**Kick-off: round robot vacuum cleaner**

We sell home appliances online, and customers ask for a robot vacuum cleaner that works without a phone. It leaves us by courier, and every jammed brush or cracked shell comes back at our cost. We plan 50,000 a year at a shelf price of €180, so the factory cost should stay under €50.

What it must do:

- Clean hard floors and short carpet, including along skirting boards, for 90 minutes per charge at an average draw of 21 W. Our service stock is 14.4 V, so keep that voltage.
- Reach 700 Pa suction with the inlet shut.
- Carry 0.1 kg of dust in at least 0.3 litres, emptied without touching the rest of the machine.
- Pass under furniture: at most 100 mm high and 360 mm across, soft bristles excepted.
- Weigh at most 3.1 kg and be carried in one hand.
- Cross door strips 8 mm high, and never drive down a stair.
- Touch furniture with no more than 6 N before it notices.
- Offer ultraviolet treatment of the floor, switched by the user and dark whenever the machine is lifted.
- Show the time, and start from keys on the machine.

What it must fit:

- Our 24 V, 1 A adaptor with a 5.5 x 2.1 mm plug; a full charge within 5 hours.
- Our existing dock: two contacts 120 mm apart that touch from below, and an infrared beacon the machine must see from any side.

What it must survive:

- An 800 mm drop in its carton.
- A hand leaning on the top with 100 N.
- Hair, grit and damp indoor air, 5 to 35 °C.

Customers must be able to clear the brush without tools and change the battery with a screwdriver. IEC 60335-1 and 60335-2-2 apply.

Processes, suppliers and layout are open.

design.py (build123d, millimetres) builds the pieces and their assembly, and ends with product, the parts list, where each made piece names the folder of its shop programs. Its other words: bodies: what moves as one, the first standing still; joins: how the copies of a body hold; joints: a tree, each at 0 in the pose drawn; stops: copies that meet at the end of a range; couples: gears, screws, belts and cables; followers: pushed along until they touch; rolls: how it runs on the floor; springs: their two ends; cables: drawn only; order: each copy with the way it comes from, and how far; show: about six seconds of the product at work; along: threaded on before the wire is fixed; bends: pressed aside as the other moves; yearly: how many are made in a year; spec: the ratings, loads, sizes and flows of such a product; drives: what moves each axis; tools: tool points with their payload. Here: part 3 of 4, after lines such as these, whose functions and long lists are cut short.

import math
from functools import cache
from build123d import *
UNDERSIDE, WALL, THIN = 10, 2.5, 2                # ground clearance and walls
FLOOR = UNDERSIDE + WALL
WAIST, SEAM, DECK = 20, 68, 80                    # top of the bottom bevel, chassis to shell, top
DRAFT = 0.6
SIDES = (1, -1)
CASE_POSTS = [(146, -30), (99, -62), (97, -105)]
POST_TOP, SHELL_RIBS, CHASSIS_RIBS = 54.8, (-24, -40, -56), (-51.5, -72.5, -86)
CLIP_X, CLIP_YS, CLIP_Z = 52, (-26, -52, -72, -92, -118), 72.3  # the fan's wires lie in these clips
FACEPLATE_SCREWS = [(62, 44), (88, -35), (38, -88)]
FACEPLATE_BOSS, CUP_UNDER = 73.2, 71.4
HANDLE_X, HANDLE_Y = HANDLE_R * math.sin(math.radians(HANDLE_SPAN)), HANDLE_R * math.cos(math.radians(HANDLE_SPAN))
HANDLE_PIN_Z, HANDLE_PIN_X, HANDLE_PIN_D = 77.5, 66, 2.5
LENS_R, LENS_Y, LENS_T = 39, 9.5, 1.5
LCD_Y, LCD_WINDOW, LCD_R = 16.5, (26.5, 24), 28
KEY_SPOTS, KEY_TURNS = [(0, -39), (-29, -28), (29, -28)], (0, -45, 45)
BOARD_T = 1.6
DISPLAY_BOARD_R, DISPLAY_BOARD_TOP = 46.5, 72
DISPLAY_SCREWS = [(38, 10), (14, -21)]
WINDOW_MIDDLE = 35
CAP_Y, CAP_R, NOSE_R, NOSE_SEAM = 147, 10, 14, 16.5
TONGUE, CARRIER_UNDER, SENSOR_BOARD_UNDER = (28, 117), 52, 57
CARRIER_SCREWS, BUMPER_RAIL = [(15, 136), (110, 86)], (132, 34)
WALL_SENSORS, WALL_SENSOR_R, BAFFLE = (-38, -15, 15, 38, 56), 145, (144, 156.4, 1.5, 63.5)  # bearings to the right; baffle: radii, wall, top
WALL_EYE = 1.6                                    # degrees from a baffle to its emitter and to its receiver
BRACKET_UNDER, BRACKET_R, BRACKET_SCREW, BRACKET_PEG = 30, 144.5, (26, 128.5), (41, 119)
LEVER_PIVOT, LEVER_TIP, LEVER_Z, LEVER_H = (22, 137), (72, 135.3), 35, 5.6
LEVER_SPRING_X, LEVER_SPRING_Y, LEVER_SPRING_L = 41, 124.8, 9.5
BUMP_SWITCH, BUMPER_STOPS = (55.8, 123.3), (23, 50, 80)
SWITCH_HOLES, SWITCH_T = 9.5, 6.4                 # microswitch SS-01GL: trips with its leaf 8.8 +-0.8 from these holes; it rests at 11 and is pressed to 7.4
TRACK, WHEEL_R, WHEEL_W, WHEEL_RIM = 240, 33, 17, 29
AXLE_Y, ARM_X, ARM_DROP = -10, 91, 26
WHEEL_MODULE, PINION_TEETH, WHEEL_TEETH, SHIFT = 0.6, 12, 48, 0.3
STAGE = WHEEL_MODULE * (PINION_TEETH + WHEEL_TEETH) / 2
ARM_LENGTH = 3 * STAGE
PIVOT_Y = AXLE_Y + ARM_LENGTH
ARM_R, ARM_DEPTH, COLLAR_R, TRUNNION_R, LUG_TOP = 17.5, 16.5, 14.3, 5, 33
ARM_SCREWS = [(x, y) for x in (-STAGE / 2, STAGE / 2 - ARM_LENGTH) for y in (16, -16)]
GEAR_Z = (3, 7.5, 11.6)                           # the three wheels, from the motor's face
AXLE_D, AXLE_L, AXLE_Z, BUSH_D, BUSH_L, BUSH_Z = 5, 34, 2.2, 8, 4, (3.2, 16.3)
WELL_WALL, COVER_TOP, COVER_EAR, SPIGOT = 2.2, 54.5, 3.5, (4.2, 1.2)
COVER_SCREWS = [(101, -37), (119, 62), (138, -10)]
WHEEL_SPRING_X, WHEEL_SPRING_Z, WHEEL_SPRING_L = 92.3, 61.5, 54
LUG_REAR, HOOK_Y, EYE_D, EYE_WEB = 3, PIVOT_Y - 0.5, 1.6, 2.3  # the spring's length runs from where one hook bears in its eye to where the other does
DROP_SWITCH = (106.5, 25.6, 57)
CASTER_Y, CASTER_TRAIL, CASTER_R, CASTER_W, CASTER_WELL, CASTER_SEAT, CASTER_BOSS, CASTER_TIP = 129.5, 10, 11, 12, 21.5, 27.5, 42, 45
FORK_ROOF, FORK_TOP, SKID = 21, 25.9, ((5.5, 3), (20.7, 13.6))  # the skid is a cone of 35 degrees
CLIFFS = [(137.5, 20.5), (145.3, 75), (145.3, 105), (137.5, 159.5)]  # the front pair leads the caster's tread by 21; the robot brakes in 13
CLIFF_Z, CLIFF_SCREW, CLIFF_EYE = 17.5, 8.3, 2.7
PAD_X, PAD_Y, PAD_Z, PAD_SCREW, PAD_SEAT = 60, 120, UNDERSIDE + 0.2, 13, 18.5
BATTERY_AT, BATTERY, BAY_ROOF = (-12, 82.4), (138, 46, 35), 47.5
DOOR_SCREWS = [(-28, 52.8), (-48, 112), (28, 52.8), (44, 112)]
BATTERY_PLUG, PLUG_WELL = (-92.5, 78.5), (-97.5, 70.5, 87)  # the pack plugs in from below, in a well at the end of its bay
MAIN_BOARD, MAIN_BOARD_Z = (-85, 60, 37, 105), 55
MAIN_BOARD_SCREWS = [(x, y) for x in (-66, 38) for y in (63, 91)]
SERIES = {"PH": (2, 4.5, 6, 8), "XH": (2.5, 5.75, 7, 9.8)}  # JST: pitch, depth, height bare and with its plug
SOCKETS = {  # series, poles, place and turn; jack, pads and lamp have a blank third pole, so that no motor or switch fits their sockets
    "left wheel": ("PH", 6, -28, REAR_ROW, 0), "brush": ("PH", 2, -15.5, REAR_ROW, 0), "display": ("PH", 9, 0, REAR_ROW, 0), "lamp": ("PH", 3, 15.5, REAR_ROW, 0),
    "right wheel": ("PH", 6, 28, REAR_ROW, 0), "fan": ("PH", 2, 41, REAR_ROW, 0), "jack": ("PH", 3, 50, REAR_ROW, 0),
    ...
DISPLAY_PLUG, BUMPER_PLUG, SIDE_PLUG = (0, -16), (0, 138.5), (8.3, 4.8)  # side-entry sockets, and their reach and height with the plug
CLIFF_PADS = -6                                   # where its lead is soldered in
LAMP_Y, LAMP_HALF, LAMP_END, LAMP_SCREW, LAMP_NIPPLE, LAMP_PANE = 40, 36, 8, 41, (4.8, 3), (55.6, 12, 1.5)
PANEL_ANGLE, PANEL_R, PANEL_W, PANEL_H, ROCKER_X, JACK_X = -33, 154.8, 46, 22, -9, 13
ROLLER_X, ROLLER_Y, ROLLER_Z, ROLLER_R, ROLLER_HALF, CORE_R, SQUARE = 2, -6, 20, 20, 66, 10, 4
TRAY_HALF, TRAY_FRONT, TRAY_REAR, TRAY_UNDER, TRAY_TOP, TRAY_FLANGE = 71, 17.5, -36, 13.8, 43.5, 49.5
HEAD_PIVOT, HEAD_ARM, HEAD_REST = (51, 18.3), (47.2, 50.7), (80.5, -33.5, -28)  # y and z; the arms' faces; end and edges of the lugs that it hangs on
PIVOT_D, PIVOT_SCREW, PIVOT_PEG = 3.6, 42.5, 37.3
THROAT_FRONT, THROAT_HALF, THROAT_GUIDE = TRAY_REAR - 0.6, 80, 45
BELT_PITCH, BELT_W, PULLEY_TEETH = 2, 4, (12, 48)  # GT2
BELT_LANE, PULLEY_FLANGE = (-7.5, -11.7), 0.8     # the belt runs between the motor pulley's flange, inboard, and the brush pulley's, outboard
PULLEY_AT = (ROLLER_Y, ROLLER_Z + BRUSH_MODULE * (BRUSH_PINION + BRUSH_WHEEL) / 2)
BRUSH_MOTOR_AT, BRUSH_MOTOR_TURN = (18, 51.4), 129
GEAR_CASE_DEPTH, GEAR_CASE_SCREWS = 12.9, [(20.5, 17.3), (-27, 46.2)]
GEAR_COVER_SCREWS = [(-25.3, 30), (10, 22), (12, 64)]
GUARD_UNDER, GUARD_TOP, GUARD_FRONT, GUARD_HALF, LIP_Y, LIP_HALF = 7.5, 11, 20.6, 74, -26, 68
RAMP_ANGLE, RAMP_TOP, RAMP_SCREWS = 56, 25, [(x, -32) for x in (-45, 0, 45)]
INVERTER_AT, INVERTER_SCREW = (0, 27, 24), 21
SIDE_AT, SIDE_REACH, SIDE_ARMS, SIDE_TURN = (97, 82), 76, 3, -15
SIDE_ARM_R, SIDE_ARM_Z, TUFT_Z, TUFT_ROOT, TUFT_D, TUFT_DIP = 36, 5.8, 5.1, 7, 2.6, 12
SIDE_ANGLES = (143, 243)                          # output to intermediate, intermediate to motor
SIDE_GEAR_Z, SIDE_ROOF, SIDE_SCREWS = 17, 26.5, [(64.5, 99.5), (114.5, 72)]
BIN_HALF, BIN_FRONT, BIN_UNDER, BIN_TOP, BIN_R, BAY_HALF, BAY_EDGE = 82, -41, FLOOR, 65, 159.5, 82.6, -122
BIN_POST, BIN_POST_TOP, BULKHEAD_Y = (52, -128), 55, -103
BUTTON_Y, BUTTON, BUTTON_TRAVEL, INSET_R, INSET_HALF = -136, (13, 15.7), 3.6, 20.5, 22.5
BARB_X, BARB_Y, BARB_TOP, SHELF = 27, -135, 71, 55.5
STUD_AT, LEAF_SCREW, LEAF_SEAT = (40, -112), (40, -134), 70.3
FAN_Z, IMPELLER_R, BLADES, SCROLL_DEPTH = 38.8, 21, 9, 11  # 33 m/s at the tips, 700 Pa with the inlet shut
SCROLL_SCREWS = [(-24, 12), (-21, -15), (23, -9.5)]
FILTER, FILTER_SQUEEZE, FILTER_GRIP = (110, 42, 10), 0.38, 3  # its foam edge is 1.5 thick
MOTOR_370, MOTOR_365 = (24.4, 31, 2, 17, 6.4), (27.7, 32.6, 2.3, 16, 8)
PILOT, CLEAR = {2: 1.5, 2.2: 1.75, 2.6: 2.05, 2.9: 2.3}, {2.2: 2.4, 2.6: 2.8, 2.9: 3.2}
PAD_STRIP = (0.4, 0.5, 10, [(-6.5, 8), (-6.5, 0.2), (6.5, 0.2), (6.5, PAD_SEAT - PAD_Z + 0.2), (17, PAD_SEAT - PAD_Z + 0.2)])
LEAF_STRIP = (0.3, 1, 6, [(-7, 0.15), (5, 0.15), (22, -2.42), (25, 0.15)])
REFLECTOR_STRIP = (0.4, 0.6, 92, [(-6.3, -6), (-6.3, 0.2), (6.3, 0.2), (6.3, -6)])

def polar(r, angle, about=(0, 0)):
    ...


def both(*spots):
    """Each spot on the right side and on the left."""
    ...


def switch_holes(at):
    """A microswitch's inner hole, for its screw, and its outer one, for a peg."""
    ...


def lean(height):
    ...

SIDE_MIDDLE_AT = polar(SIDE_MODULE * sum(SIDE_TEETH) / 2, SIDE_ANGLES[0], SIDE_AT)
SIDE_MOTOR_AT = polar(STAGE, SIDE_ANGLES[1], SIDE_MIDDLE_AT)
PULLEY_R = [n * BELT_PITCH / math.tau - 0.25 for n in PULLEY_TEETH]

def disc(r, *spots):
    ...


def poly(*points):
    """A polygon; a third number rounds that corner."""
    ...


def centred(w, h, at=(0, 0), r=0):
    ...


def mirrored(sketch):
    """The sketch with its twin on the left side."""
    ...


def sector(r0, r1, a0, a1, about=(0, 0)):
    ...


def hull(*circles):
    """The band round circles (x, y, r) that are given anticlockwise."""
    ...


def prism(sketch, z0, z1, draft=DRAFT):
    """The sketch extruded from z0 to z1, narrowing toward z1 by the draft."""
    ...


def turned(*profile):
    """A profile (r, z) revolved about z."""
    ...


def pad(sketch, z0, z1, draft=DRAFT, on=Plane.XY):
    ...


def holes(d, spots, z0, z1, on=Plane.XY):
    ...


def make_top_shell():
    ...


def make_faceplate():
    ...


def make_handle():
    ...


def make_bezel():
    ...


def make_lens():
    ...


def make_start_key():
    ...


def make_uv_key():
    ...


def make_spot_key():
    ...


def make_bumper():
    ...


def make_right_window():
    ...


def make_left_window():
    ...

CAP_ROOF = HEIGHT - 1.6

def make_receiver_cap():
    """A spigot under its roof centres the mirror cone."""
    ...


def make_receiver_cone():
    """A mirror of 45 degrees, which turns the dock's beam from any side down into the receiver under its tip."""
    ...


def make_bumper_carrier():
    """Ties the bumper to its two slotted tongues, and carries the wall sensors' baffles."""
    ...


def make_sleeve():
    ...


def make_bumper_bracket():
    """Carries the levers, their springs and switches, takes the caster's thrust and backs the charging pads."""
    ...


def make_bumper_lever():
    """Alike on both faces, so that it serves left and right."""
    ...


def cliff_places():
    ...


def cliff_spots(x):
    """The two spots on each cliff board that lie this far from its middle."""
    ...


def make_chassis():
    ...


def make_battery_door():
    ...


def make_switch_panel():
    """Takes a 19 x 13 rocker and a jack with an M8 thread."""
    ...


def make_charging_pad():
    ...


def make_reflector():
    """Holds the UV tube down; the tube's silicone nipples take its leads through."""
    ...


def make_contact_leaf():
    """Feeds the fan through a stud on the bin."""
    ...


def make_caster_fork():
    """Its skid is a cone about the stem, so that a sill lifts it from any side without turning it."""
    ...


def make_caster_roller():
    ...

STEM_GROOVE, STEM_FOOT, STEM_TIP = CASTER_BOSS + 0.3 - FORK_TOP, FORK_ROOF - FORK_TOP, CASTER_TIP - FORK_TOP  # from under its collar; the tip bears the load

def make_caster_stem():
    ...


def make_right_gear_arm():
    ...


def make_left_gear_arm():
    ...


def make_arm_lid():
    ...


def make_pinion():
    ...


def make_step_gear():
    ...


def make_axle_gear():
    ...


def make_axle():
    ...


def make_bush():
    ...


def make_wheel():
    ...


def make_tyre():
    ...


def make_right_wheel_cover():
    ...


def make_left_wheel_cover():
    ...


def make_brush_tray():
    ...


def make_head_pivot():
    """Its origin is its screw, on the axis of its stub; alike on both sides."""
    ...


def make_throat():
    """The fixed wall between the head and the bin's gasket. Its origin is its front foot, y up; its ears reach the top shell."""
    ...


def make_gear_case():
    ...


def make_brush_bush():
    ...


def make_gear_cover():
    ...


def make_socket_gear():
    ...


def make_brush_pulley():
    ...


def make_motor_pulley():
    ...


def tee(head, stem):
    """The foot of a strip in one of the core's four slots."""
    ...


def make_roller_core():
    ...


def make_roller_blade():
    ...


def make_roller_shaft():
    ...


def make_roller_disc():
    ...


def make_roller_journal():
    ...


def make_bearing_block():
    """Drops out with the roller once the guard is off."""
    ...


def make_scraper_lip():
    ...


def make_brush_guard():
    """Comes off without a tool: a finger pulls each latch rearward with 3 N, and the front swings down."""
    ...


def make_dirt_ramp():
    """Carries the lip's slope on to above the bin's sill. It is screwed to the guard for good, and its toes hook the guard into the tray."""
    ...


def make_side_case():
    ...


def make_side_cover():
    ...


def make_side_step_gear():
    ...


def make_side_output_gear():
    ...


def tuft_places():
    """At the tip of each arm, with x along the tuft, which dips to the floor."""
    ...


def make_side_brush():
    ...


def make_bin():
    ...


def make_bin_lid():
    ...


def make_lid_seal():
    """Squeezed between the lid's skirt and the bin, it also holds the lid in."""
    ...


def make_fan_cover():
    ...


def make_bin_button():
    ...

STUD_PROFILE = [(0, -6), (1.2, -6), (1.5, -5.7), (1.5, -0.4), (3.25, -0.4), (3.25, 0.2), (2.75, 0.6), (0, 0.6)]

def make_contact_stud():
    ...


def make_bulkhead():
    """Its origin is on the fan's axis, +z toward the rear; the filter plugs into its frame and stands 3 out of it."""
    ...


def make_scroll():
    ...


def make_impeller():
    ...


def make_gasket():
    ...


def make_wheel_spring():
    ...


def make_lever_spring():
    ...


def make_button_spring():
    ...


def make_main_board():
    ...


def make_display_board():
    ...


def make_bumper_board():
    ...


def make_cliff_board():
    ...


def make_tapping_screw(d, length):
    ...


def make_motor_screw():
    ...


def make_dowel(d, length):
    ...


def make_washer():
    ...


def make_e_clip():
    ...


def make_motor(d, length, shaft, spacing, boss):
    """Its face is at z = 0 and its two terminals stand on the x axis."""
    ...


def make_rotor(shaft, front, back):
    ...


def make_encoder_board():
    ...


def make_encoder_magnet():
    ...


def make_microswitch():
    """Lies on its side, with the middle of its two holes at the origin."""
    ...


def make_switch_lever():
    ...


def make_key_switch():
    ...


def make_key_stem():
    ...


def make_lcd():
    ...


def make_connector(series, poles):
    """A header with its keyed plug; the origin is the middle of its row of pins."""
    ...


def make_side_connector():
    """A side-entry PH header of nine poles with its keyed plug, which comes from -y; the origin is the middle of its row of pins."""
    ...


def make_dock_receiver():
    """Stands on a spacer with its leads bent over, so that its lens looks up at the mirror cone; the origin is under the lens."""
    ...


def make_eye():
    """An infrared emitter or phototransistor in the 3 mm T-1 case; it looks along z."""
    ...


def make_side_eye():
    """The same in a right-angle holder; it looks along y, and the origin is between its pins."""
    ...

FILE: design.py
def make_battery():
    """Two rows of six 4/5 sub-C cells in a sleeve."""
    w, d, h = BATTERY
    with BuildPart() as p:
        with BuildSketch() as cells:
            with GridLocations(w / 6, d / 2, 6, 2):
                Circle(d / 4 - 0.01)
            Rectangle(w - d / 2, d - 5)
            Rectangle(w - 5, d / 2)
        extrude(amount=h)
    return p.part


def make_uv_tube():
    with BuildPart() as p:
        pad(disc(2, (0, LAMP_END / 2)), -LAMP_HALF + 1, LAMP_HALF - 1, 0, Plane.YZ)
        pad(mirrored(centred(LAMP_END, LAMP_END, (LAMP_HALF - LAMP_END / 2, 0))), 0, LAMP_END, 0)
        pad(disc(LAMP_NIPPLE[0] / 2, *both((LAMP_HALF - LAMP_END / 2, 0))), LAMP_END, LAMP_END + LAMP_NIPPLE[1], 0)
    return p.part


def make_lamp_pane():
    with BuildPart() as p:
        pad(centred(*LAMP_PANE[:2]), 0, LAMP_PANE[2], 0)
    return p.part


def make_inverter():
    with BuildPart() as p:
        pad(centred(50, 16, r=1), 0, 1.6, 0)
        pad(centred(18, 13, (4, 0)), 1.6, 8.5, 0)
        pad(centred(5, 10, (-11, 0)), 1.6, 7, 0)
        holes(CLEAR[2.2], both((INVERTER_SCREW, 0)), 0, 2)
    return p.part


def make_rocker():
    with BuildPart() as p:
        pad(centred(21, 15), 0, 2, 0)
        pad(centred(19, 12.7), 0, -11, 0)
        pad(poly((-8.3, 2), (8.3, 2), (8.3, 5.1), (0, 3.2), (-8.3, 3.1)), -5, 5, 0, Plane.XZ)
        pad(mirrored(poly((9, -THIN), (10.1, -THIN - 0.1), (9.5, -7), (9, -7))), -2, 2, 0, Plane.XZ)
        pad(mirrored(centred(0.8, 4.8, (3.5, 0))), -11, -17.1, 0)
    return p.part


def make_jack():
    with BuildPart() as p:
        add(turned((0, -13), (3.25, -13), (3.25, -8), (4, -8), (4, 0), (5, 0), (5, 2), (2.85, 2), (2.85, -7), (1.05, -7), (1.05, 1), (0, 1)))
    return p.part


def make_jack_nut():
    with BuildPart() as p:
        with BuildSketch():
            RegularPolygon(6.5, 6, major_radius=False)
            Circle(4, mode=Mode.SUBTRACT)
        extrude(amount=4)
    return p.part


def make_belt():
    """Drawn without its teeth."""
    loop = lambda w: hull((*BRUSH_MOTOR_AT, PULLEY_R[0] + w), (*PULLEY_AT, PULLEY_R[1] + w))
    with BuildPart() as p:
        pad(loop(0.7) - loop(0.01), (sum(BELT_LANE) + BELT_W) / 2, (sum(BELT_LANE) - BELT_W) / 2, 0)
    return p.part


def make_bristle_strip():
    tufts = [poly((CORE_R, z - 1.3), (ROLLER_R, z - 2.4), (ROLLER_R, z + 2.4), (CORE_R, z + 1.3)) for z in range(-63, 64, 6)]
    with BuildPart() as p:
        pad(tee(4, 2), 0.1 - ROLLER_HALF, ROLLER_HALF - 0.1, 0)
        pad(Sketch() + tufts, -0.9, 0.9, 0, Plane.XZ)
    return p.part


def make_tuft():
    """Free, its tips would reach 3.7 below the floor, which bends them up."""
    length, dip = SIDE_REACH - SIDE_ARM_R, math.radians(TUFT_DIP)
    bent = (length * math.sin(dip) - TUFT_Z + 0.5) / math.cos(dip)
    r = (length ** 2 / bent + bent) / 2
    strands = [poly((0.5, k * 0.22 - 0.3), (length, k * 1.9 - 0.35), (length, k * 1.9 + 0.35), (0.5, k * 0.22 + 0.3)) for k in range(-4, 5)]
    with BuildPart() as p:
        pad(disc(TUFT_D / 2 - 0.03), -TUFT_ROOT, 1.5, 0, Plane.YZ)
        add(prism(Sketch() + strands, -1, bent + 1, 0) & Plane.XZ * prism(sector(r - 0.45, r + 0.45, -90, -75, (0, r)), -10, 10, 0))
    return p.part


def make_filter():
    w, h, t = FILTER
    pleats = [(k * (w - 5) / 30 - (w - 5) / 2, 1 + (t - 3.5) * (k % 2)) for k in range(31)]
    with BuildPart() as p:
        pad(centred(w, h) - centred(w - 6, h - 6), 0, t, 0)
        pad(poly(*pleats, *[(x, z + 1.2) for x, z in pleats[::-1]]), 2.5 - h / 2, h / 2 - 2.5, 0, Plane.XZ)
        pad(poly((h / 2 - 3, 0), (h / 2 - 1, 0), (h / 2 - 1, -14), (h / 2 - 5, -14), (h / 2 - 3, -11)), -12, 12, 0, Plane.YZ)  # pull tab
    return p.part


# ======== Places
FLIP = Rot(180, 0, 0)
ACROSS = Plane.YZ.location
ARMS = [Plane((s * ARM_X, PIVOT_Y, WHEEL_R), (0, 1, 0), (s, 0, 0)).location for s in SIDES]
WHEELS = [arm * Pos(-ARM_LENGTH, 0, TRACK / 2 - ARM_X) for arm in ARMS]
ROLLER = Pos(ROLLER_X, ROLLER_Y, ROLLER_Z) * ACROSS
GEAR_CASE = Pos(-TRAY_HALF, 0, 0) * ACROSS
BRUSH_MOTOR = GEAR_CASE * Pos(*BRUSH_MOTOR_AT) * Rot(0, 0, BRUSH_MOTOR_TURN - 90) * FLIP
SIDE_BRUSH = Pos(*SIDE_AT) * Rot(0, 0, SIDE_TURN)
SIDE_MOTOR = Pos(*SIDE_MOTOR_AT, SIDE_ROOF + THIN) * Rot(0, 0, SIDE_ANGLES[1]) * FLIP
FAN = Pos(0, BULKHEAD_Y, FAN_Z) * Plane.XZ.location
FAN_MOTOR = FAN * Pos(0, 0, SCROLL_DEPTH + THIN) * Rot(0, 0, -90) * FLIP
PANEL = Rot(0, 0, PANEL_ANGLE - 90) * Plane((0, PANEL_R, SEAM - PANEL_H / 2), (-1, 0, 0), (0, 1, 0)).location
CASTER = Pos(0, CASTER_Y)
FORWARD, LEANING = Rot(-90, 0, 0), Rot(90 - DRAFT, 0, 0)
SIDE_SOCKETS = [Pos(*DISPLAY_PLUG, DISPLAY_BOARD_TOP - BOARD_T) * Rot(0, 180, 0), Pos(*BUMPER_PLUG, SENSOR_BOARD_UNDER + BOARD_T)]
TURNED_OVER = Pos(0, 0, SWITCH_T) * Rot(0, 180, 0)
SWITCHES = [Pos(*BUMP_SWITCH, BRACKET_UNDER + THIN), Pos(-BUMP_SWITCH[0], BUMP_SWITCH[1], BRACKET_UNDER + THIN) * TURNED_OVER,
            Pos(*DROP_SWITCH) * TURNED_OVER, Pos(-DROP_SWITCH[0], *DROP_SWITCH[1:])]
SWITCH_SCREWS = [Pos(*screw, z + SWITCH_T) for at, z in ((BUMP_SWITCH, BRACKET_UNDER + THIN), (DROP_SWITCH, DROP_SWITCH[2]))
                 for screw in both(switch_holes(at)[0])]
MOTORS = [(ARMS[0], MOTOR_370, THIN), (ARMS[1], MOTOR_370, THIN), (SIDE_MOTOR, MOTOR_370, THIN), (BRUSH_MOTOR, MOTOR_365, WALL), (FAN_MOTOR, MOTOR_365, THIN)]
LEVER_POST = LEVER_Z + LEVER_H / 2 + 0.2


def socket_place(name):
    _, _, x, y, turn = SOCKETS[name]
    under = name == "battery"
    return Pos(x, y, MAIN_BOARD_Z + (0 if under else BOARD_T)) * Rot(0, 0, turn) * Rot(0, 180 if under else 0, 0)


def sockets(*kind):
    return [name for name, socket in SOCKETS.items() if socket[:2] == kind]


def wall_eyes(s):
    """The places on the right (1) or the left (-1) of each baffle, all looking along it."""
    return [Pos(*polar(WALL_SENSOR_R, 90 - bearing - s * WALL_EYE), SENSOR_BOARD_UNDER + BOARD_T) * Rot(0, 0, -bearing) for bearing in WALL_SENSORS]


def cliff_eyes(s):
    return [place * Pos(s * CLIFF_EYE, 0, CLIFF_Z) * FLIP for place in cliff_places()]


def from_above(spots, z):
    return [Pos(*spot, z) for spot in spots]


def from_below(spots, z):
    return [Pos(*spot, z) * FLIP for spot in spots]


if __name__ == "__main__":
    small, middle = make_tapping_screw(2.2, 6.5), make_tapping_screw(2.6, 8)
    motor_370, motor_365 = make_motor(*MOTOR_370), make_motor(*MOTOR_365)

    def copies(piece, places):
        return [place * piece for place in places]

    assembly = Compound(children=[
        Pos() * make_chassis(),  # Chassis-1
        Pos() * make_top_shell(),  # Top shell-1
        *copies(make_tapping_screw(2.9, 9.5), from_below(both(*CASE_POSTS), POST_TOP - 2.3)),  # Case screw
        Pos() * make_faceplate(),  # Faceplate-1
        *copies(small, from_below(both(*FACEPLATE_SCREWS), CUP_UNDER)),  # Faceplate screw
        Pos() * make_handle(),  # Handle-1
        *copies(make_dowel(HANDLE_PIN_D, 24), [Pos(s * HANDLE_PIN_X, HANDLE_Y, HANDLE_PIN_Z) * Rot(0, s * 90, 0) for s in SIDES]),  # Handle pin
        Pos() * make_bezel(),  # Bezel-1
        Pos(0, LENS_Y, DECK - LENS_T) * make_lens(),  # Lens-1
        Pos() * make_start_key(),  # Start key-1
        Rot(0, 0, KEY_TURNS[1]) * make_uv_key(),  # UV key-1
        Rot(0, 0, KEY_TURNS[2]) * make_spot_key(),  # Spot key-1
        *copies(make_key_switch(), from_above(KEY_SPOTS, DISPLAY_BOARD_TOP)),  # Key switch
        *copies(make_key_stem(), from_above(KEY_SPOTS, DISPLAY_BOARD_TOP)),  # Key stem
        Pos(0, LCD_Y, DISPLAY_BOARD_TOP) * make_lcd(),  # LCD-1
        Pos(0, 0, DISPLAY_BOARD_TOP - BOARD_T) * make_display_board(),  # Display board-1
        *copies(small, from_below(both(*DISPLAY_SCREWS), DISPLAY_BOARD_TOP - BOARD_T)),  # Display screw
        Pos() * make_bumper(),  # Bumper-1
        Rot(0, 0, -WINDOW_MIDDLE) * make_right_window(),  # Right window-1
        Rot(0, 0, WINDOW_MIDDLE) * make_left_window(),  # Left window-1
        Pos(0, CAP_Y) * make_receiver_cap(),  # Receiver cap-1
        Pos(0, CAP_Y, CAP_ROOF) * make_receiver_cone(),  # Receiver cone-1
        Pos(0, CAP_Y, SENSOR_BOARD_UNDER + BOARD_T) * make_dock_receiver(),  # Dock receiver-1
        Pos(0, 0, SENSOR_BOARD_UNDER) * make_bumper_board(),  # Bumper board-1
        *copies(make_side_eye(), wall_eyes(-1)),  # Wall emitter
        *copies(make_side_eye(), wall_eyes(1)),  # Wall receiver
        Pos() * make_bumper_carrier(),  # Bumper carrier-1
        *copies(make_tapping_screw(2.6, 12), from_below(both(*CARRIER_SCREWS), CARRIER_UNDER)),  # Carrier screw
        *copies(make_sleeve(), from_above(both(TONGUE), CARRIER_UNDER - 2.5)),  # Sleeve
        *copies(make_tapping_screw(2.9, 13), from_below(both(TONGUE), CARRIER_UNDER - 4)),  # Sleeve screw
        Pos() * make_bumper_bracket(),  # Bumper bracket-1
        *copies(middle, from_above(both(BRACKET_SCREW), BRACKET_UNDER + THIN)),  # Bracket screw
        *copies(make_bumper_lever(), [Pos(*spot, LEVER_Z) * Rot(0, turn, 0) for spot, turn in zip(both(LEVER_PIVOT), (0, 180))]),  # Bumper lever
        *copies(make_washer(), from_above(both(LEVER_PIVOT), LEVER_POST)),  # Lever washer
        *copies(small, from_above(both(LEVER_PIVOT), LEVER_POST + 0.5)),  # Lever screw
        *copies(make_lever_spring(), [Pos(s * LEVER_SPRING_X, LEVER_SPRING_Y, LEVER_Z) * FORWARD for s in SIDES]),  # Lever spring
        *copies(make_microswitch(), SWITCHES),  # Microswitch
        *copies(make_switch_lever(), SWITCHES),  # Switch leaf
        *copies(make_tapping_screw(2, 12), SWITCH_SCREWS),  # Switch screw
        ARMS[0] * make_right_gear_arm(),  # Right gear arm-1
        ARMS[1] * make_left_gear_arm(),  # Left gear arm-1
        *copies(make_arm_lid(), ARMS),  # Arm lid

        *copies(small, [arm * place for arm in ARMS for place in from_above(ARM_SCREWS, ARM_DEPTH + THIN)]),  # Arm screw
        *copies(motor_370, ARMS),  # Wheel motor
        *copies(make_rotor(MOTOR_370[2], 9, 38), ARMS),  # Wheel rotor
        *copies(make_encoder_board(), [arm * Pos(0, 0, -32) for arm in ARMS]),  # Encoder board
        *copies(make_encoder_magnet(), [arm * Pos(0, 0, -34.5) for arm in ARMS]),  # Encoder magnet
        *copies(make_pinion(), [*[arm * Pos(0, 0, GEAR_Z[0] - 0.4) for arm in ARMS], SIDE_MOTOR * Pos(0, 0, 3.8)]),  # Pinion
        *copies(make_dowel(2, 18), [arm * Pos(-k * STAGE, 0, 0.25) for arm in ARMS for k in (1, 2)]),  # Gear pin
        *copies(make_step_gear(), [arm * Pos(-k * STAGE, 0, GEAR_Z[k - 1]) for arm in ARMS for k in (1, 2)]),  # Step gear
        *copies(make_axle_gear(), [arm * Pos(-ARM_LENGTH, 0, GEAR_Z[2]) for arm in ARMS]),  # Axle gear
        *copies(make_bush(), [arm * Pos(-ARM_LENGTH, 0, z) for arm in ARMS for z in BUSH_Z]),  # Bush
        *copies(make_axle(), [arm * Pos(-ARM_LENGTH, 0, AXLE_Z) for arm in ARMS]),  # Axle
        *copies(make_wheel(), WHEELS),  # Wheel
        *copies(make_tyre(), WHEELS),  # Tyre
        Pos() * make_right_wheel_cover(),  # Right wheel cover-1
        Pos() * make_left_wheel_cover(),  # Left wheel cover-1
        *copies(middle, from_above(both(*COVER_SCREWS), WHEEL_R + COVER_EAR)),  # Cover screw
        *copies(make_wheel_spring(), [Pos(s * WHEEL_SPRING_X, HOOK_Y - WHEEL_SPRING_L, WHEEL_SPRING_Z) * FORWARD for s in SIDES]),  # Wheel spring
        CASTER * make_caster_fork(),  # Caster fork-1
        CASTER * Pos(0, 0, FORK_TOP) * make_caster_stem(),  # Caster stem-1
        CASTER * Pos(0, 0, FORK_TOP + STEM_GROOVE) * make_e_clip(),  # Caster clip-1
        CASTER * Pos(0, -CASTER_TRAIL, CASTER_R) * ACROSS * make_caster_roller(),  # Caster roller-1
        CASTER * Pos(-9, -CASTER_TRAIL, CASTER_R) * ACROSS * make_dowel(2, 18),  # Caster pin-1
        Pos() * make_brush_tray(),  # Brush tray-1
        *copies(make_head_pivot(), [Pos(s * PIVOT_SCREW, *HEAD_PIVOT) * Rot(0, 0, turn) for s, turn in zip(SIDES, (0, 180))]),  # Head pivot
        *copies(middle, from_above(both((PIVOT_SCREW, HEAD_PIVOT[0])), HEAD_PIVOT[1] + PIVOT_D / 2)),  # Pivot screw
        Pos(0, THROAT_FRONT, FLOOR) * LEANING * make_throat(),  # Throat-1
        GEAR_CASE * make_gear_case(),  # Gear case-1
        *copies(middle, [GEAR_CASE * place for place in from_below(GEAR_CASE_SCREWS, -WALL)]),  # Gear case screw
        GEAR_CASE * Pos(0, 0, -GEAR_CASE_DEPTH) * make_gear_cover(),  # Gear cover-1
        *copies(small, [GEAR_CASE * place for place in from_below(GEAR_COVER_SCREWS, -GEAR_CASE_DEPTH - 1.7)]),  # Gear cover screw
        BRUSH_MOTOR * motor_365,  # Brush motor-1
        BRUSH_MOTOR * make_rotor(MOTOR_365[2], 12, 33.5),  # Brush rotor-1
        GEAR_CASE * Pos(*BRUSH_MOTOR_AT) * make_motor_pulley(),  # Motor pulley-1
        GEAR_CASE * Pos(*PULLEY_AT) * make_brush_pulley(),  # Brush pulley-1
        GEAR_CASE * Pos(*PULLEY_AT, -0.3) * FLIP * make_dowel(3, 14),  # Pulley pin-1
        GEAR_CASE * make_belt(),  # Belt-1
        GEAR_CASE * Pos(ROLLER_Y, ROLLER_Z) * make_socket_gear(),  # Socket gear-1
        GEAR_CASE * Pos(ROLLER_Y, ROLLER_Z, -WALL) * make_brush_bush(),  # Brush bush-1
        ROLLER * make_roller_core(),  # Roller core-1
        ROLLER * make_roller_shaft(),  # Roller shaft-1
        *copies(make_bristle_strip(), [ROLLER * Rot(0, 0, a) for a in (90, 270)]),  # Bristle strip
        *copies(make_roller_blade(), [ROLLER * Rot(0, 0, a) for a in (0, 180)]),  # Roller blade
        ROLLER * Pos(0, 0, -ROLLER_HALF) * FLIP * make_roller_disc(),  # Roller disc-1
        ROLLER * Pos(0, 0, ROLLER_HALF) * make_roller_journal(),  # Roller journal-1
        ROLLER * Pos(0, 0, TRAY_HALF - ROLLER_X) * make_bearing_block(),  # Bearing block-1
        Pos() * make_brush_guard(),  # Brush guard-1
        Pos(0, LIP_Y) * ACROSS * make_scraper_lip(),  # Scraper lip-1
        Pos() * make_dirt_ramp(),  # Dirt ramp-1
        *copies(small, from_below(RAMP_SCREWS, GUARD_UNDER + 2)),  # Ramp screw
        Pos() * make_side_cover(),  # Side cover-1
        Pos() * make_side_case(),  # Side case-1
        *copies(middle, from_above(SIDE_SCREWS, SIDE_ROOF + THIN)),  # Side case screw
        SIDE_MOTOR * motor_370,  # Side motor-1
        SIDE_MOTOR * make_rotor(MOTOR_370[2], 8.5, 32),  # Side rotor-1
        Pos(*SIDE_MIDDLE_AT, FLOOR) * make_dowel(2, 16),  # Side pin-1
        Pos(*SIDE_MIDDLE_AT, SIDE_GEAR_Z) * Rot(0, 0, SIDE_ANGLES[1]) * make_side_step_gear(),  # Side step gear-1
        SIDE_BRUSH * make_side_output_gear(),  # Side output gear-1
        SIDE_BRUSH * make_side_brush(),  # Side brush-1
        *copies(make_tuft(), [SIDE_BRUSH * place for place in tuft_places()]),  # Tuft
        Pos() * make_bin(),  # Bin-1
        Pos() * make_bin_lid(),  # Bin lid-1
        Pos(0, 0, BIN_TOP) * make_lid_seal(),  # Lid seal-1
        Pos() * make_fan_cover(),  # Fan cover-1
        *copies(middle, from_below(both(BIN_POST), BIN_POST_TOP - THIN)),  # Fan cover screw
        Pos() * make_bin_button(),  # Bin button-1
        Pos(0, BUTTON_Y, SHELF) * make_button_spring(),  # Button spring-1
        *copies(make_contact_stud(), from_above(both(STUD_AT), BIN_TOP + THIN)),  # Contact stud
        *copies(make_contact_leaf(), from_above(both(LEAF_SCREW), LEAF_SEAT - LEAF_STRIP[0])),  # Contact leaf
        *copies(small, from_below(both(LEAF_SCREW), LEAF_SEAT - LEAF_STRIP[0])),  # Leaf screw
        Pos(0, BIN_FRONT - lean(BIN_TOP)) * LEANING * make_gasket(),  # Gasket-1
        FAN * make_bulkhead(),  # Bulkhead-1
        FAN * Pos(0, 0, -8 - FILTER[2]) * make_filter(),  # Filter-1
        FAN * make_scroll(),  # Scroll-1
        *copies(small, [FAN * place for place in from_below(SCROLL_SCREWS, -THIN)]),  # Scroll screw
        FAN * make_impeller(),  # Impeller-1
        FAN_MOTOR * motor_365,  # Fan motor-1
        FAN_MOTOR * make_rotor(MOTOR_365[2], 11.5, 33.5),  # Fan rotor-1
        *copies(make_motor_screw(), [place * Pos(0, s * motor[3] / 2, plate) for place, motor, plate in MOTORS for s in SIDES]),  # Motor screw
        Pos(*BATTERY_AT, UNDERSIDE + THIN) * make_battery(),  # Battery-1
        Pos() * make_battery_door(),  # Battery door-1
        *copies(small, from_below(DOOR_SCREWS, UNDERSIDE + 2)),  # Door screw
        Pos(0, 0, MAIN_BOARD_Z) * make_main_board(),  # Main board-1
        *copies(make_connector("PH", 2), map(socket_place, sockets("PH", 2))),  # PH2 connector
        *copies(make_connector("PH", 3), map(socket_place, sockets("PH", 3))),  # PH3 connector
        *copies(make_connector("PH", 4), map(socket_place, sockets("PH", 4))),  # PH4 connector
        *copies(make_connector("PH", 6), map(socket_place, sockets("PH", 6))),  # PH6 connector
        *copies(make_connector("PH", 9), map(socket_place, sockets("PH", 9))),  # PH9 connector
        *copies(make_connector("XH", 4), map(socket_place, sockets("XH", 4))),  # XH4 connector
        *copies(make_connector("XH", 5), map(socket_place, sockets("XH", 5))),  # XH5 connector
        *copies(make_side_connector(), SIDE_SOCKETS),  # Side connector
        *copies(middle, from_above(MAIN_BOARD_SCREWS, MAIN_BOARD_Z + BOARD_T)),  # Board screw
        *copies(make_cliff_board(), [Pos(0, 0, CLIFF_Z) * place for place in cliff_places()]),  # Cliff board
        *copies(make_eye(), cliff_eyes(-1)),  # Cliff emitter
        *copies(make_eye(), cliff_eyes(1)),  # Cliff receiver
        *copies(small, from_above(cliff_spots(CLIFF_SCREW), CLIFF_Z + BOARD_T)),  # Cliff screw
        *copies(make_charging_pad(), [Pos(s * PAD_X, PAD_Y, PAD_Z) * Rot(0, 0, -s * 90) for s in SIDES]),  # Charging pad
        *copies(small, from_above(both((PAD_X + PAD_SCREW, PAD_Y)), PAD_SEAT + PAD_STRIP[0])),  # Pad screw
        Pos(0, LAMP_Y, FLOOR) * make_uv_tube(),  # UV tube-1
        Pos(0, LAMP_Y, FLOOR) * make_lamp_pane(),  # Lamp pane-1
        Pos(0, LAMP_Y, FLOOR + LAMP_END) * make_reflector(),  # Reflector-1
        *copies(small, from_above(both((LAMP_SCREW, LAMP_Y)), FLOOR + LAMP_END + REFLECTOR_STRIP[0])),  # Reflector screw
        Pos(*INVERTER_AT) * make_inverter(),  # Inverter-1
        *copies(small, [Pos(*INVERTER_AT) * Pos(s * INVERTER_SCREW, 0, 1.6) for s in SIDES]),  # Inverter screw
        PANEL * make_switch_panel(),  # Switch panel-1
        PANEL * Pos(ROCKER_X, 0) * make_rocker(),  # Rocker switch-1
        PANEL * Pos(JACK_X, 0) * make_jack(),  # Jack-1
        PANEL * Pos(JACK_X, 0, -THIN - 4) * make_jack_nut(),  # Jack nut-1
    ])


# ======== Cables
# Rails: BAT, 14.4 V from the NiMH pack through a 2.5 A resettable fuse and the rocker, 1.5 A in work and 5.1 A with every driver at its limit,
#     on two JST XH contacts (6 A) and two 22 AWG wires a pole;
#   24 V, 1 A from the jack or the pads; a buck stage, which the STM32 regulates by an INA138 on its shunt, gives the pack 0.6 A
#     for about 4 hours, rocker on or off;
#   5 V, 0.4 A from an LMR33630 (display, encoders), fed from BAT or from the 24 V, so that a flat pack is charged too;
#     below 11.3 V it shuts off, and the pack then gives under 0.2 mA;
#   3.3 V, 0.3 A at most from an AMS1117 (controller, infrared sensors);
#   900 V, 2 mA from the inverter to the UV tube, on two 3 kV silicone leads that run 30 mm and more apart.
# Wheel motors: a DRV8871 bridge each, limited to 0.53 A, which also brakes; with their Hall encoders on six wires each.
# Brush (limited to 1.5 A), fan (1.8 A) and side brush (0.5 A): a DRV8870 and a shunt each, on JST PH (2 A) and 24 AWG;
#   the fan through the two contact leaves and studs, so that its shunt also tells of a missing bin. UV inverter (0.1 A): an AO3400 and a shunt.
# Cliff boards (four wires each), bumper board (nine), bump and drop switches (pairs), all 28 AWG: inputs of the STM32.
#   It pulses all nine infrared emitters and reads lit less unlit, so daylight cancels, and a dazzled cliff sensor reads as a drop.
#   The switches are wired common to normally closed: a broken lead halts the drives and the lamp too.
# Display, keys and switched backlight: nine wires. The rocker is the stop switch: it cuts the pack from every drive.
# The display's and the bumper's leads have a plug at each end. They and the fan's lie in loops, so that the top shell is plugged in
#   while it is held 150 above the chassis, and the bumper while it is held 50 ahead of its place.
POWER_WIRE, MOTOR_WIRE, SIGNAL_WIRE, LAMP_WIRE, BEND = 1.5, 1.3, 1, 1.8, 3.5
COLOURS = ["yellow", "blue", "green", "white", "orange", "grey", "brown"]
FRONT_DROP = 110.7  # between the battery bay and the bumper bracket


def spot(place, *point):
    return tuple((place * Pos(*point)).position)


def cable(d, colour, points, body="frame", end=None):
    """Straight runs and round bends; the last run may lie on another body."""
    spots = [Vector(p) for p in points]
    ways = [(b - a).normalized() for a, b in zip(spots, spots[1:])]
    through = [(spots[0], ways[0])]
    for corner, a, b in zip(spots[1:], ways, ways[1:]):
        half = math.radians(a.get_angle(b)) / 2
        reach, sag = BEND * d * math.tan(half), BEND * d * (1 / math.cos(half) - 1)
        through += [(corner - a * reach, a), (corner + (b - a).normalized() * sag, (a + b).normalized()), (corner + b * reach, b)]
    through.append((spots[-1], ways[-1]))
    return {"d": d, "finish": f"{colour} plastic",
            "through": [[end if end and k >= len(through) - 4 else body, [round(v, 2) for v in at], [round(v, 3) for v in way]]
                        for k, (at, way) in enumerate(through)]}


def from_plug(name, d, pole=0):
    """Out of a plug, and up to the first bend."""
    pitch, _, _, height = SERIES[SOCKETS[name][0]]
    return [spot(socket_place(name), pole * pitch, 0, z) for z in (height, height + BEND * d + 0.2)]


def loom(name, d, run, tails, end=None, pins=None):
    """One wire from each pole of a plug, or from these pins: side by side along the run, then each to its terminal."""
    poles, wires = SOCKETS[name][1], []
    for k, tail in enumerate(tails):
        start = from_plug(name, d, (pins[k] if pins else k + 1) - (poles + 1) / 2)
        shift = Vector(start[0]) - Vector(from_plug(name, d)[0])
        colour = "red" if k == 0 else "black" if k == len(tails) - 1 else COLOURS[k - 1]
        wires.append(cable(d, colour, [*start, *[Vector(p) + shift for p in run], *tail], end=end))
    return wires


def ribbon(name, d, run, tails=None, end=None):
    """The same as a flat band, which keeps its width through every bend."""
    poles, wires = SOCKETS[name][1], []
    middle = [Vector(p) for p in (*from_plug(name, d), *run)]
    ways = [(b - a).normalized() for a, b in zip(middle, middle[1:])]
    for k in range(poles):
        points = [Vector(from_plug(name, d, k - (poles - 1) / 2)[0])]
        shift = points[0] - middle[0]
        for corner, a, b in zip(middle[1:], ways, ways[1:] + ways[-1:]):
            mitre = shift - a * (shift.dot(a + b) / a.dot(a + b))
            points.append(corner + mitre)
            shift = mitre - b * mitre.dot(b)
        wires.append(cable(d, "red" if k == 0 else "black" if k == poles - 1 else COLOURS[k - 1], points + (tails[k] if tails else []), end=end))
    return wires


def down_to(x, y, z, height):
    return [(x, y, height), (x, y, z)]


def terminal(place, x, z, lead=7):
    return [spot(place, x, 0, z - lead), spot(place, x, 0, z)]


def solder_pads(place, poles, z, height):
    """Down, or up, into a row of holes at 2 mm pitch."""
    return [down_to(*spot(place, 2 * k - poles + 1, 0, z), height) for k in range(poles)]


def cliff_pads(k, height):
    return solder_pads(cliff_places()[k] * Pos(0, CLIFF_PADS), 4, CLIFF_Z + BOARD_T, height)


def side_cables(s, side):
    drop_x, drop_y, drop_z = DROP_SWITCH
    bump_x, bump_y = BUMP_SWITCH
    tail = -MOTOR_370[1]
    motor_pads = [(-9, 0, tail - 3), (9, 0, tail - 3), *[(u, v, tail - 2.2) for u in (-6.5, 6.5) for v in (-6.5, 6.5)]]
    stud, fan_z = (s * STUD_AT[0], STUD_AT[1]), FAN_Z + s * 9
    fan_y = BULKHEAD_Y - SCROLL_DEPTH - THIN - MOTOR_365[1] - 1.8
    return [
        *loom(f"{side} wheel", MOTOR_WIRE, [(s * 28, 30.5, 69.4), (s * 28, 30.5, 47)],
              [[spot(ARMS[s < 0], u, v, w - 11), spot(ARMS[s < 0], u, v, w)] for u, v, w in motor_pads], f"{side} arm"),
        *loom(f"{side} cliff", SIGNAL_WIRE, [(68, 94, 68.3) if s > 0 else (-88, 80, 68.3), (s * 96, 78, 66), (s * 106, 66, 64)], cliff_pads(3 * (s < 0), 62)),
        *loom(f"front {side} cliff", SIGNAL_WIRE, [(s * 47, FRONT_DROP, 68.3), (s * 47, FRONT_DROP, 23.5), (s * 47.5, 124, 23.5)], cliff_pads(1 + (s < 0), 25)),
        *loom(f"{side} drop", SIGNAL_WIRE, [], [[(s * (drop_x - 6), 62 - k / 2, 68.3), (s * (drop_x - k), 46, 68.3),
                                                 *down_to(s * (drop_x - k), drop_y - 5, drop_z + SWITCH_T / 2 + 1, 68.3)] for k in (8, -8)]),
        *loom(f"{side} bump", SIGNAL_WIRE, [(s * 38.5, FRONT_DROP, 68.3), (s * 38.5, FRONT_DROP, 44)],
              [down_to(s * bump_x + k, bump_y - 5, BRACKET_UNDER + THIN + SWITCH_T / 2 + 1, 44) for k in (-8, 8)]),
        cable(MOTOR_WIRE, "black" if s > 0 else "red", [(*stud, BIN_TOP + THIN + STUD_PROFILE[0][1]), (*stud, fan_z), (s * 20, fan_y, fan_z),
                                                        (s, fan_y, fan_z)], "bin"),
        cable(LAMP_WIRE, "white", [*down_to(*spot(Pos(*INVERTER_AT), s * 15.5, 6, 1.6), 34)[::-1],
                                   *down_to(s * (LAMP_HALF - LAMP_END / 2), LAMP_Y, FLOOR + LAMP_END + LAMP_NIPPLE[1], 34)]),
    ]


def battery_lead(pole, colour):
    """It hangs in a loop, so that the pack comes out of its bay before it is unplugged."""
    (x, y, z), end = from_plug("battery", POWER_WIRE, pole)[0], BATTERY_AT[0] - BATTERY[0] / 2
    valley = (y - BATTERY_PLUG[1]) * 0.65 + BATTERY_AT[1]
    return cable(POWER_WIRE, colour, [(x, y, z), (x, y, 15), (end - 0.5, valley, 15), (end + 1.8, valley, 44)])


def into_side_socket(k, lead):
    return [spot(SIDE_SOCKETS[k], 0, -SIDE_PLUG[0] - y, SIDE_PLUG[1] / 2) for y in (lead, 0)]


def fan_lead(s):
    """A loop ahead of the bin, then through the clips under the top shell to a contact leaf."""
    tail = (LEAF_SCREW[1] - 5.3, LEAF_SEAT + MOTOR_WIRE / 2)
    return [(-14, 12 + s, 64), (-14, 2 - s, 64), (s * CLIP_X, -6, 64), (s * CLIP_X, -18, CLIP_Z), (s * CLIP_X, CLIP_YS[-1] - 6, CLIP_Z), (s * CLIP_X, *tail),
            (s * LEAF_SCREW[0], *tail)]


DISPLAY_TAIL, BUMPER_TAIL = into_side_socket(0, 4), into_side_socket(1, 8)
CABLES = [
    *side_cables(1, "right"), *side_cables(-1, "left"),
    *ribbon("display", SIGNAL_WIRE, [(0, 33, 68.3), (0, 33, 58), (0, 15, 58), (52, 15, 58), (52, -10, 58), (0, -10, 58), (*DISPLAY_TAIL[0][:2], 58), *DISPLAY_TAIL]),
    *ribbon("bumper", SIGNAL_WIRE, [(-10, 110.5, 68.3), (-10, 110.5, 35), (-10, 118.5, 35), *BUMPER_TAIL], end="bumper"),
    *[battery_lead(pole, colour) for pole, colour in enumerate(("red", "red", "yellow", "black", "black"), -2)],
    *ribbon("rocker", POWER_WIRE, [(62.5, 53.5, 71.85), (72, 53.5, 62), (72, 30, 62), (70, -6, 62), (77, -26, 64), (92, -32, 64.5), (93, -48, 64), (89, -64, 58)],
            [terminal(PANEL, ROCKER_X + x, -17.1) for x in (-3.5, -3.5, 3.5, 3.5)]),
    *loom("jack", MOTOR_WIRE, [(53, 28, 69.4), (77, -6, 57), (88, -27, 57), (93, -48, 59)], [terminal(PANEL, JACK_X + x, -13) for x in (-1.8, 1.8)]),
    *loom("pads", MOTOR_WIRE, [(9, FRONT_DROP - 1, 69.4)],
          [[(8 + s, FRONT_DROP - 1, 47), (s * 55, FRONT_DROP - 1, 47), (s * 55, FRONT_DROP, 24), *down_to(s * (PAD_X - 6.5), PAD_Y, PAD_Z + 8, 24)] for s in (-1, 1)]),
    *loom("brush", MOTOR_WIRE, [(-15.5, 30, 69.4)], [terminal(BRUSH_MOTOR, s * 9, -MOTOR_365[1] - 3, 16) for s in SIDES], "head"),
    *loom("side", MOTOR_WIRE, [], [terminal(SIDE_MOTOR, s * 9, -MOTOR_370[1] - 3) for s in SIDES]),
    *loom("lamp", MOTOR_WIRE, [(14.5, 30, 69.4), (14.5, 30, 46)], [down_to(*spot(Pos(*INVERTER_AT), 15.5 + x, -4, 1.6), 36) for x in (1.3, -1.3)], pins=(3, 2)),
    *loom("fan", MOTOR_WIRE, [(41, 28, 69.4), (36, 18, 64)], [fan_lead(-1), fan_lead(1)]),
]


# ======== Product
X, Y, Z = [1, 0, 0], [0, 1, 0], [0, 0, 1]
LEFT, REAR, BELOW = [-1, 0, 0], [0, -1, 0], [0, 0, -1]
GLOSS, BLACK, GREY, KEYS, NATURAL = "#101011 plastic", "#1b1b1c plastic", "#4b4b4b plastic", "#23241f plastic", "#ece8dc plastic"


def made(material, finish, *names, **more):
    return {name: {"folder": name.lower().replace(" ", "_"), "material": material, "finish": finish, **more} for name in names}


def bought(what, *names, **more):
    return {name: {"bought": what, **more} for name in names}


def motor(stator, rotor, what, size, grams):
    tapped = [{"male": False, "d": 2.5, "pitch": 0.45, "from": [0, s * size[3] / 2, 0], "to": [0, s * size[3] / 2, -4.5]} for s in SIDES]
    return {**bought(what, stator, material="steel", finish="zinc steel", grams=grams[0], threads=tapped),
            **bought(what, rotor, material="steel", finish="steel", grams=grams[1])}


def pin(d, length, *names):
    return bought(f"hardened steel pin {d} x {length}, knurled at one end for plastics", *names, material="steel", finish="steel",
                  grams=round(0.0062 * d * d * length, 2))


def numbered(name, *numbers):
    return [f"{name}-{n}" for n in numbers]


def every(name, count):
    return numbered(name, *range(1, count + 1))


def put(names, way=None, travel=40, **more):
    step = {"put": [names] if isinstance(names, str) else names, **more}
    return {**step, "from": way, "travel": travel} if way else step


def group(name, *steps):
    return {"group": name, "steps": list(steps)}


def joint(name, kind, on, at, axis, **more):
    return {"name": name, "type": kind, "on": on, "moves": name, "at": list(at), "axis": axis, **more}


def mesh(follows, drive, ratio, *between):
    return {"follows": follows, "drive": drive, "ratio": -ratio, "between": list(between)}


def wheel_module(n, side, s):
    """What the product lists for the wheel module on one side."""
    arm, cover, out, inward = f"{side.title()} gear arm-1", f"{side.title()} wheel cover-1", [s, 0, 0], [-s, 0, 0]
    one, two = lambda name: f"{name}-{n}", lambda name: numbered(name, 2 * n - 1, 2 * n)
    at = lambda stages: [s * (ARM_X + 8), PIVOT_Y - stages * STAGE, WHEEL_R]
    screws, gears, bushes, ratio = numbered("Arm screw", *range(4 * n - 3, 4 * n + 1)), two("Step gear"), two("Bush"), WHEEL_TEETH / PINION_TEETH
    return {
        "bodies": {f"{side} arm": [arm, one("Arm lid"), one("Wheel motor"), one("Encoder board"), *screws, *bushes, *two("Gear pin"), *two("Motor screw")],
                   f"{side} wheel": [one("Wheel"), one("Tyre"), one("Axle"), one("Axle gear")], f"{side} second gear": [gears[1]],
                   f"{side} first gear": [gears[0]],
                   f"{side} rotor": [one("Wheel rotor"), one("Pinion"), one("Encoder magnet")]},
        "joins": [*[[copy, arm, "press"] for copy in two("Gear pin")], [bushes[0], arm, "press"], [bushes[1], one("Arm lid"), "press"],
                  [one("Axle gear"), one("Axle"), "press"],
                  [one("Wheel"), one("Axle"), "press"], [one("Tyre"), one("Wheel"), "overmould"], [one("Pinion"), one("Wheel rotor"), "press"],
                  [one("Encoder magnet"), one("Wheel rotor"), "press"], [one("Encoder board"), one("Wheel motor"), "solder"]],
        "joints": [joint(f"{side} arm", "hinge", "frame", at(0), X, range=[0, ARM_DROP], lifted=True),
                   joint(f"{side} wheel", "hinge", f"{side} arm", [s * TRACK / 2, AXLE_Y, WHEEL_R], X),
                   *[joint(f"{side} {name}", "hinge", f"{side} arm", at(k), X) for name, k in (("second gear", 2), ("first gear", 1), ("rotor", 0))]],
        "stops": [{"joint": f"{side} arm", "at": angle, "between": [arm, cover]} for angle in (0, ARM_DROP)],
        "couples": [mesh(f"{side} second gear", f"{side} wheel", ratio, gears[1], one("Axle gear")),
                    mesh(f"{side} first gear", f"{side} second gear", ratio, *gears),
                    mesh(f"{side} rotor", f"{side} first gear", ratio, one("Pinion"), gears[0])],
        "drives": [{"joint": f"{side} wheel", "by": [one("Wheel motor"), one("Wheel rotor")], "rated": 0.12, "peak": 0.4, "speed": 480}],
        "springs": [{"copy": one("Wheel spring"), "from": ["frame", [s * WHEEL_SPRING_X, HOOK_Y - WHEEL_SPRING_L, WHEEL_SPRING_Z]],
                     "to": [f"{side} arm", [s * WHEEL_SPRING_X, HOOK_Y, WHEEL_SPRING_Z]]}],
        "order": [group(f"{side} lid", put(one("Arm lid")), put(bushes[1], inward)),
                  group(f"{side} axle", put(one("Axle")), put(one("Axle gear"), inward)),
                  group(f"{side} wheel", put(one("Wheel")), put(one("Tyre"), out)),
                  group(f"{side} module", put(arm), put([*two("Gear pin"), bushes[0]], out), put([one("Wheel motor"), one("Wheel rotor")], inward),
                        put(two("Motor screw"), out),
                        put(one("Encoder board"), inward), put(one("Encoder magnet"), inward), put(one("Pinion"), out), put(gears[0], out), put(gears[1], out),
                        put(f"@{side} axle", out), put(f"@{side} lid", out), put(screws, out), put(f"@{side} wheel", out)),
                  put(f"@{side} module", Z, 80), put(cover, Z, 60), put(numbered("Cover screw", n, n + 2, n + 4), Z, 60),
                  put([f"Microswitch-{n + 2}", f"Switch leaf-{n + 2}"], Z), put(f"Switch screw-{n + 2}", Z), put(one("Wheel spring"), Z)],
    }


MODULES = [wheel_module(1, "right", 1), wheel_module(2, "left", -1)]
CONNECTOR_KINDS = sorted({socket[:2] for socket in SOCKETS.values()})
CONNECTORS = [copy for series, poles in CONNECTOR_KINDS for copy in every(f"{series}{poles} connector", len(sockets(series, poles)))]
WALL_EYES = [*every("Wall emitter", len(WALL_SENSORS)), *every("Wall receiver", len(WALL_SENSORS))]
CLIFF_EYES = {f"Cliff board-{k}": [f"Cliff emitter-{k}", f"Cliff receiver-{k}"] for k in range(1, len(CLIFFS) + 1)}
KEY_NAMES = ["Start key", "UV key", "Spot key"]
LEAVES = {"right bump switch": "Bumper lever-1", "left bump switch": "Bumper lever-2",  # what presses each microswitch
          "right drop switch": "Right gear arm-1", "left drop switch": "Left gear arm-1"}


def modules(word):
    return MODULES[0][word] + MODULES[1][word]


product = {
    "name": "Round robot vacuum cleaner",
    "yearly": 50000,
    "pieces": {
        **made("ABS", GLOSS, "Top shell", "Faceplate", "Handle", "Bin button"),
        **made("ABS", GREY, "Bumper"),
        **made("ABS", "#303030 plastic", "Fan cover"),
        **made("ABS", KEYS, "Bezel", *KEY_NAMES),
        **made("ABS", BLACK, "Chassis", "Bumper carrier", "Bumper bracket", "Right gear arm", "Left gear arm", "Arm lid", "Right wheel cover",
               "Left wheel cover", "Brush tray", "Throat", "Dirt ramp",
               "Gear cover", "Brush guard", "Side case", "Bin", "Bin lid", "Bulkhead", "Scroll", "Battery door", "Switch panel"),
        **made("ABS", "#55585c plastic", "Wheel", "Roller core"),
        **made("PC", "#3e3e3e plastic", "Right window", "Left window"),
        **made("PC", "#1c1c1e plastic", "Receiver cap"),
        **made("ABS", "chrome", "Receiver cone"),
        **made("acrylic", "#0c0e12 plastic", "Lens"),
        **made("acetal (POM)", NATURAL, "Step gear", "Axle gear", "Brush pulley", "Motor pulley", "Side output gear", "Sleeve", "Bumper lever", "Bearing block",
               "Head pivot"),
        **made("acetal (POM)", BLACK, "Caster fork"),
        **made("PA6-GF30", BLACK, "Gear case"),  # keeps the belt's centres and the bush's fit in damp air
        **made("PA6", BLACK, "Side cover"),
        **made("PA6", NATURAL, "Socket gear", "Side step gear", "Caster roller", "Roller disc", "Roller journal", "Impeller"),
        **made("TPE", "#2b2b2b rubber", "Tyre", "Roller blade", "Scraper lip"),
        **made("TPU", "#2b2b2b rubber", "Side brush"),
        **made("foam", "#333333 foam", "Gasket", "Lid seal"),
        **made("sintered bronze", "bronze", "Pinion", "Bush", "Brush bush"),
        **made("cold-heading steel C10C", "zinc steel", "Axle", "Caster stem"),
        **made("stainless steel 304", "stainless steel", "Roller shaft", "Wheel spring", "Lever spring", "Button spring"),
        **made("brass C260", "nickel", "Contact stud", "Charging pad"),
        **made("phosphor bronze", "nickel", "Contact leaf", flexible=True),
        **made("aluminium 1050-H14", "aluminium", "Reflector"),
        **made("FR4", "green", "Main board", "Display board", "Bumper board", "Cliff board"),
        **motor("Wheel motor", "Wheel rotor", "brushed DC motor 370, 12 V 2 W 5100 rpm, knurled double shaft", MOTOR_370, (50, 1)),
        **motor("Side motor", "Side rotor", "brushed DC motor 370, 12 V 1.6 W 4200 rpm, knurled shaft", MOTOR_370, (50, 1)),
        **motor("Brush motor", "Brush rotor", "brushed DC motor 365, 12 V 7 W 6600 rpm, knurled shaft", MOTOR_365, (64, 1.3)),
        **motor("Fan motor", "Fan rotor", "brushed DC motor 365, 12 V 10 W 15000 rpm, knurled shaft", MOTOR_365, (64, 1.3)),
        **bought("two-channel Hall encoder board for a 370 motor, 5 V", "Encoder board", material="FR4", finish="green", grams=2),
        **bought("plastic-bonded encoder magnet disc 12 x 2.5, 6 poles", "Encoder magnet", material="ferrite", finish="#222222 plastic", grams=1),
        **bought("hinge-lever microswitch SS-01GL-F with its own return spring, 30 V 0.1 A", "Microswitch", material="PBT-GF30", finish=BLACK, grams=1.5),
        **bought("hinge-lever microswitch SS-01GL-F with its own return spring, 30 V 0.1 A", "Switch leaf", material="stainless steel 304",
                 finish="stainless steel", grams=0.1),
        **bought("tactile switch 6 x 6 x 7 with its own return spring, 12 V 50 mA", "Key switch", "Key stem", material="PA6", finish=BLACK, grams=0.15),
        **bought("round negative segment LCD 56 with LED backlight, 5 V", "LCD", material="glass", finish="#04080a plastic", grams=18),
        **bought("NiMH pack 14.4 V 2200 mAh, 12 cells 4/5 SC, with resettable fuse and thermistor", "Battery", material="steel", finish="#2a5db0 plastic",
                 grams=550),
        **bought("cold-cathode UV tube 4 x 72 with silicone ends and 3 kV silicone leads, 1 W", "UV tube", material="glass", finish="#d9d4f2 plastic", grams=4),
        **bought("quartz glass pane 55.6 x 12 x 1.5", "Lamp pane", material="glass", finish="clear", grams=2.2),
        **bought("infrared receiver TSOP38238 on a nylon spacer, 3.3 V", "Dock receiver", material="PA6", finish=BLACK, grams=0.6),
        **bought("infrared LED 3 mm, 940 nm, 1.3 V 50 mA", "Cliff emitter", material="PC", finish="clear", grams=0.15),
        **bought("phototransistor SFH309 FA, 3 mm, with daylight filter", "Cliff receiver", material="PC", finish=GLOSS, grams=0.15),
        **bought("infrared LED 3 mm in a right-angle holder, 940 nm, 1.3 V 50 mA", "Wall emitter", material="PA6", finish=BLACK, grams=0.25),
        **bought("phototransistor SFH309 FA in a right-angle holder, with daylight filter", "Wall receiver", material="PA6", finish=GLOSS, grams=0.25),
        **bought("JST PH side-entry header and keyed plug, 9 poles", "Side connector", material="PA6", finish=NATURAL, grams=1.2),
        **bought("cold-cathode inverter module, 12 to 18 V in, 1.5 W, with open-lamp shutdown", "Inverter", material="FR4", finish="green", grams=9),
        **bought("snap-in rocker switch 19 x 13, 6 A", "Rocker switch", material="PA6", finish=BLACK, grams=4),
        **{f"{series}{poles} connector": {"bought": f"JST {series} header and keyed plug, {poles} poles", "material": "PA6", "finish": NATURAL,
                                          "grams": round(0.12 * poles + 0.1, 1)}
           for series, poles in CONNECTOR_KINDS},
        **bought("JACK 5.5x2.1", "Jack"),
        **bought("ISO4035 M8x1", "Jack nut"),
        **bought("toothed belt GT2, 126 x 4", "Belt", material="rubber", finish="black rubber", grams=0.6),
        **bought("nylon strip brush 132 x 15, T back", "Bristle strip", material="PA6", finish="#d8d8d4 plastic", grams=3),
        **bought("nylon bristle bundle 2.6 x 47", "Tuft", material="PA6", finish="#e4e4de plastic", grams=0.3),
        **bought("pleated fine filter cassette 110 x 42 x 10 with mesh, foam edge and pull tab", "Filter", material="felt", finish="white felt", grams=14),
        **bought("TAPPING 2.2x6.5", "Faceplate screw", "Display screw", "Lever screw", "Arm screw", "Gear cover screw", "Ramp screw", "Leaf screw",
                 "Scroll screw", "Door screw",
                 "Cliff screw", "Pad screw", "Reflector screw", "Inverter screw"),
        **bought("TAPPING 2.6x8", "Bracket screw", "Cover screw", "Pivot screw", "Gear case screw", "Side case screw", "Fan cover screw",
                 "Board screw"),
        **bought("TAPPING 2x12", "Switch screw"),
        **bought("TAPPING 2.6x12", "Carrier screw"),
        **bought("TAPPING 2.9x9.5", "Case screw"),
        **bought("TAPPING 2.9x13", "Sleeve screw"),
        **bought("ISO7045 M2.5x5", "Motor screw"),  # bought with a locking patch on the thread
        **bought("ISO7089 M2.5", "Lever washer"),
        **pin(2, 18, "Gear pin", "Caster pin"), **pin(2, 16, "Side pin"), **pin(3, 14, "Pulley pin"), **pin(HANDLE_PIN_D, 24, "Handle pin"),
        **bought("DIN6799 3.2", "Caster clip"),
    },
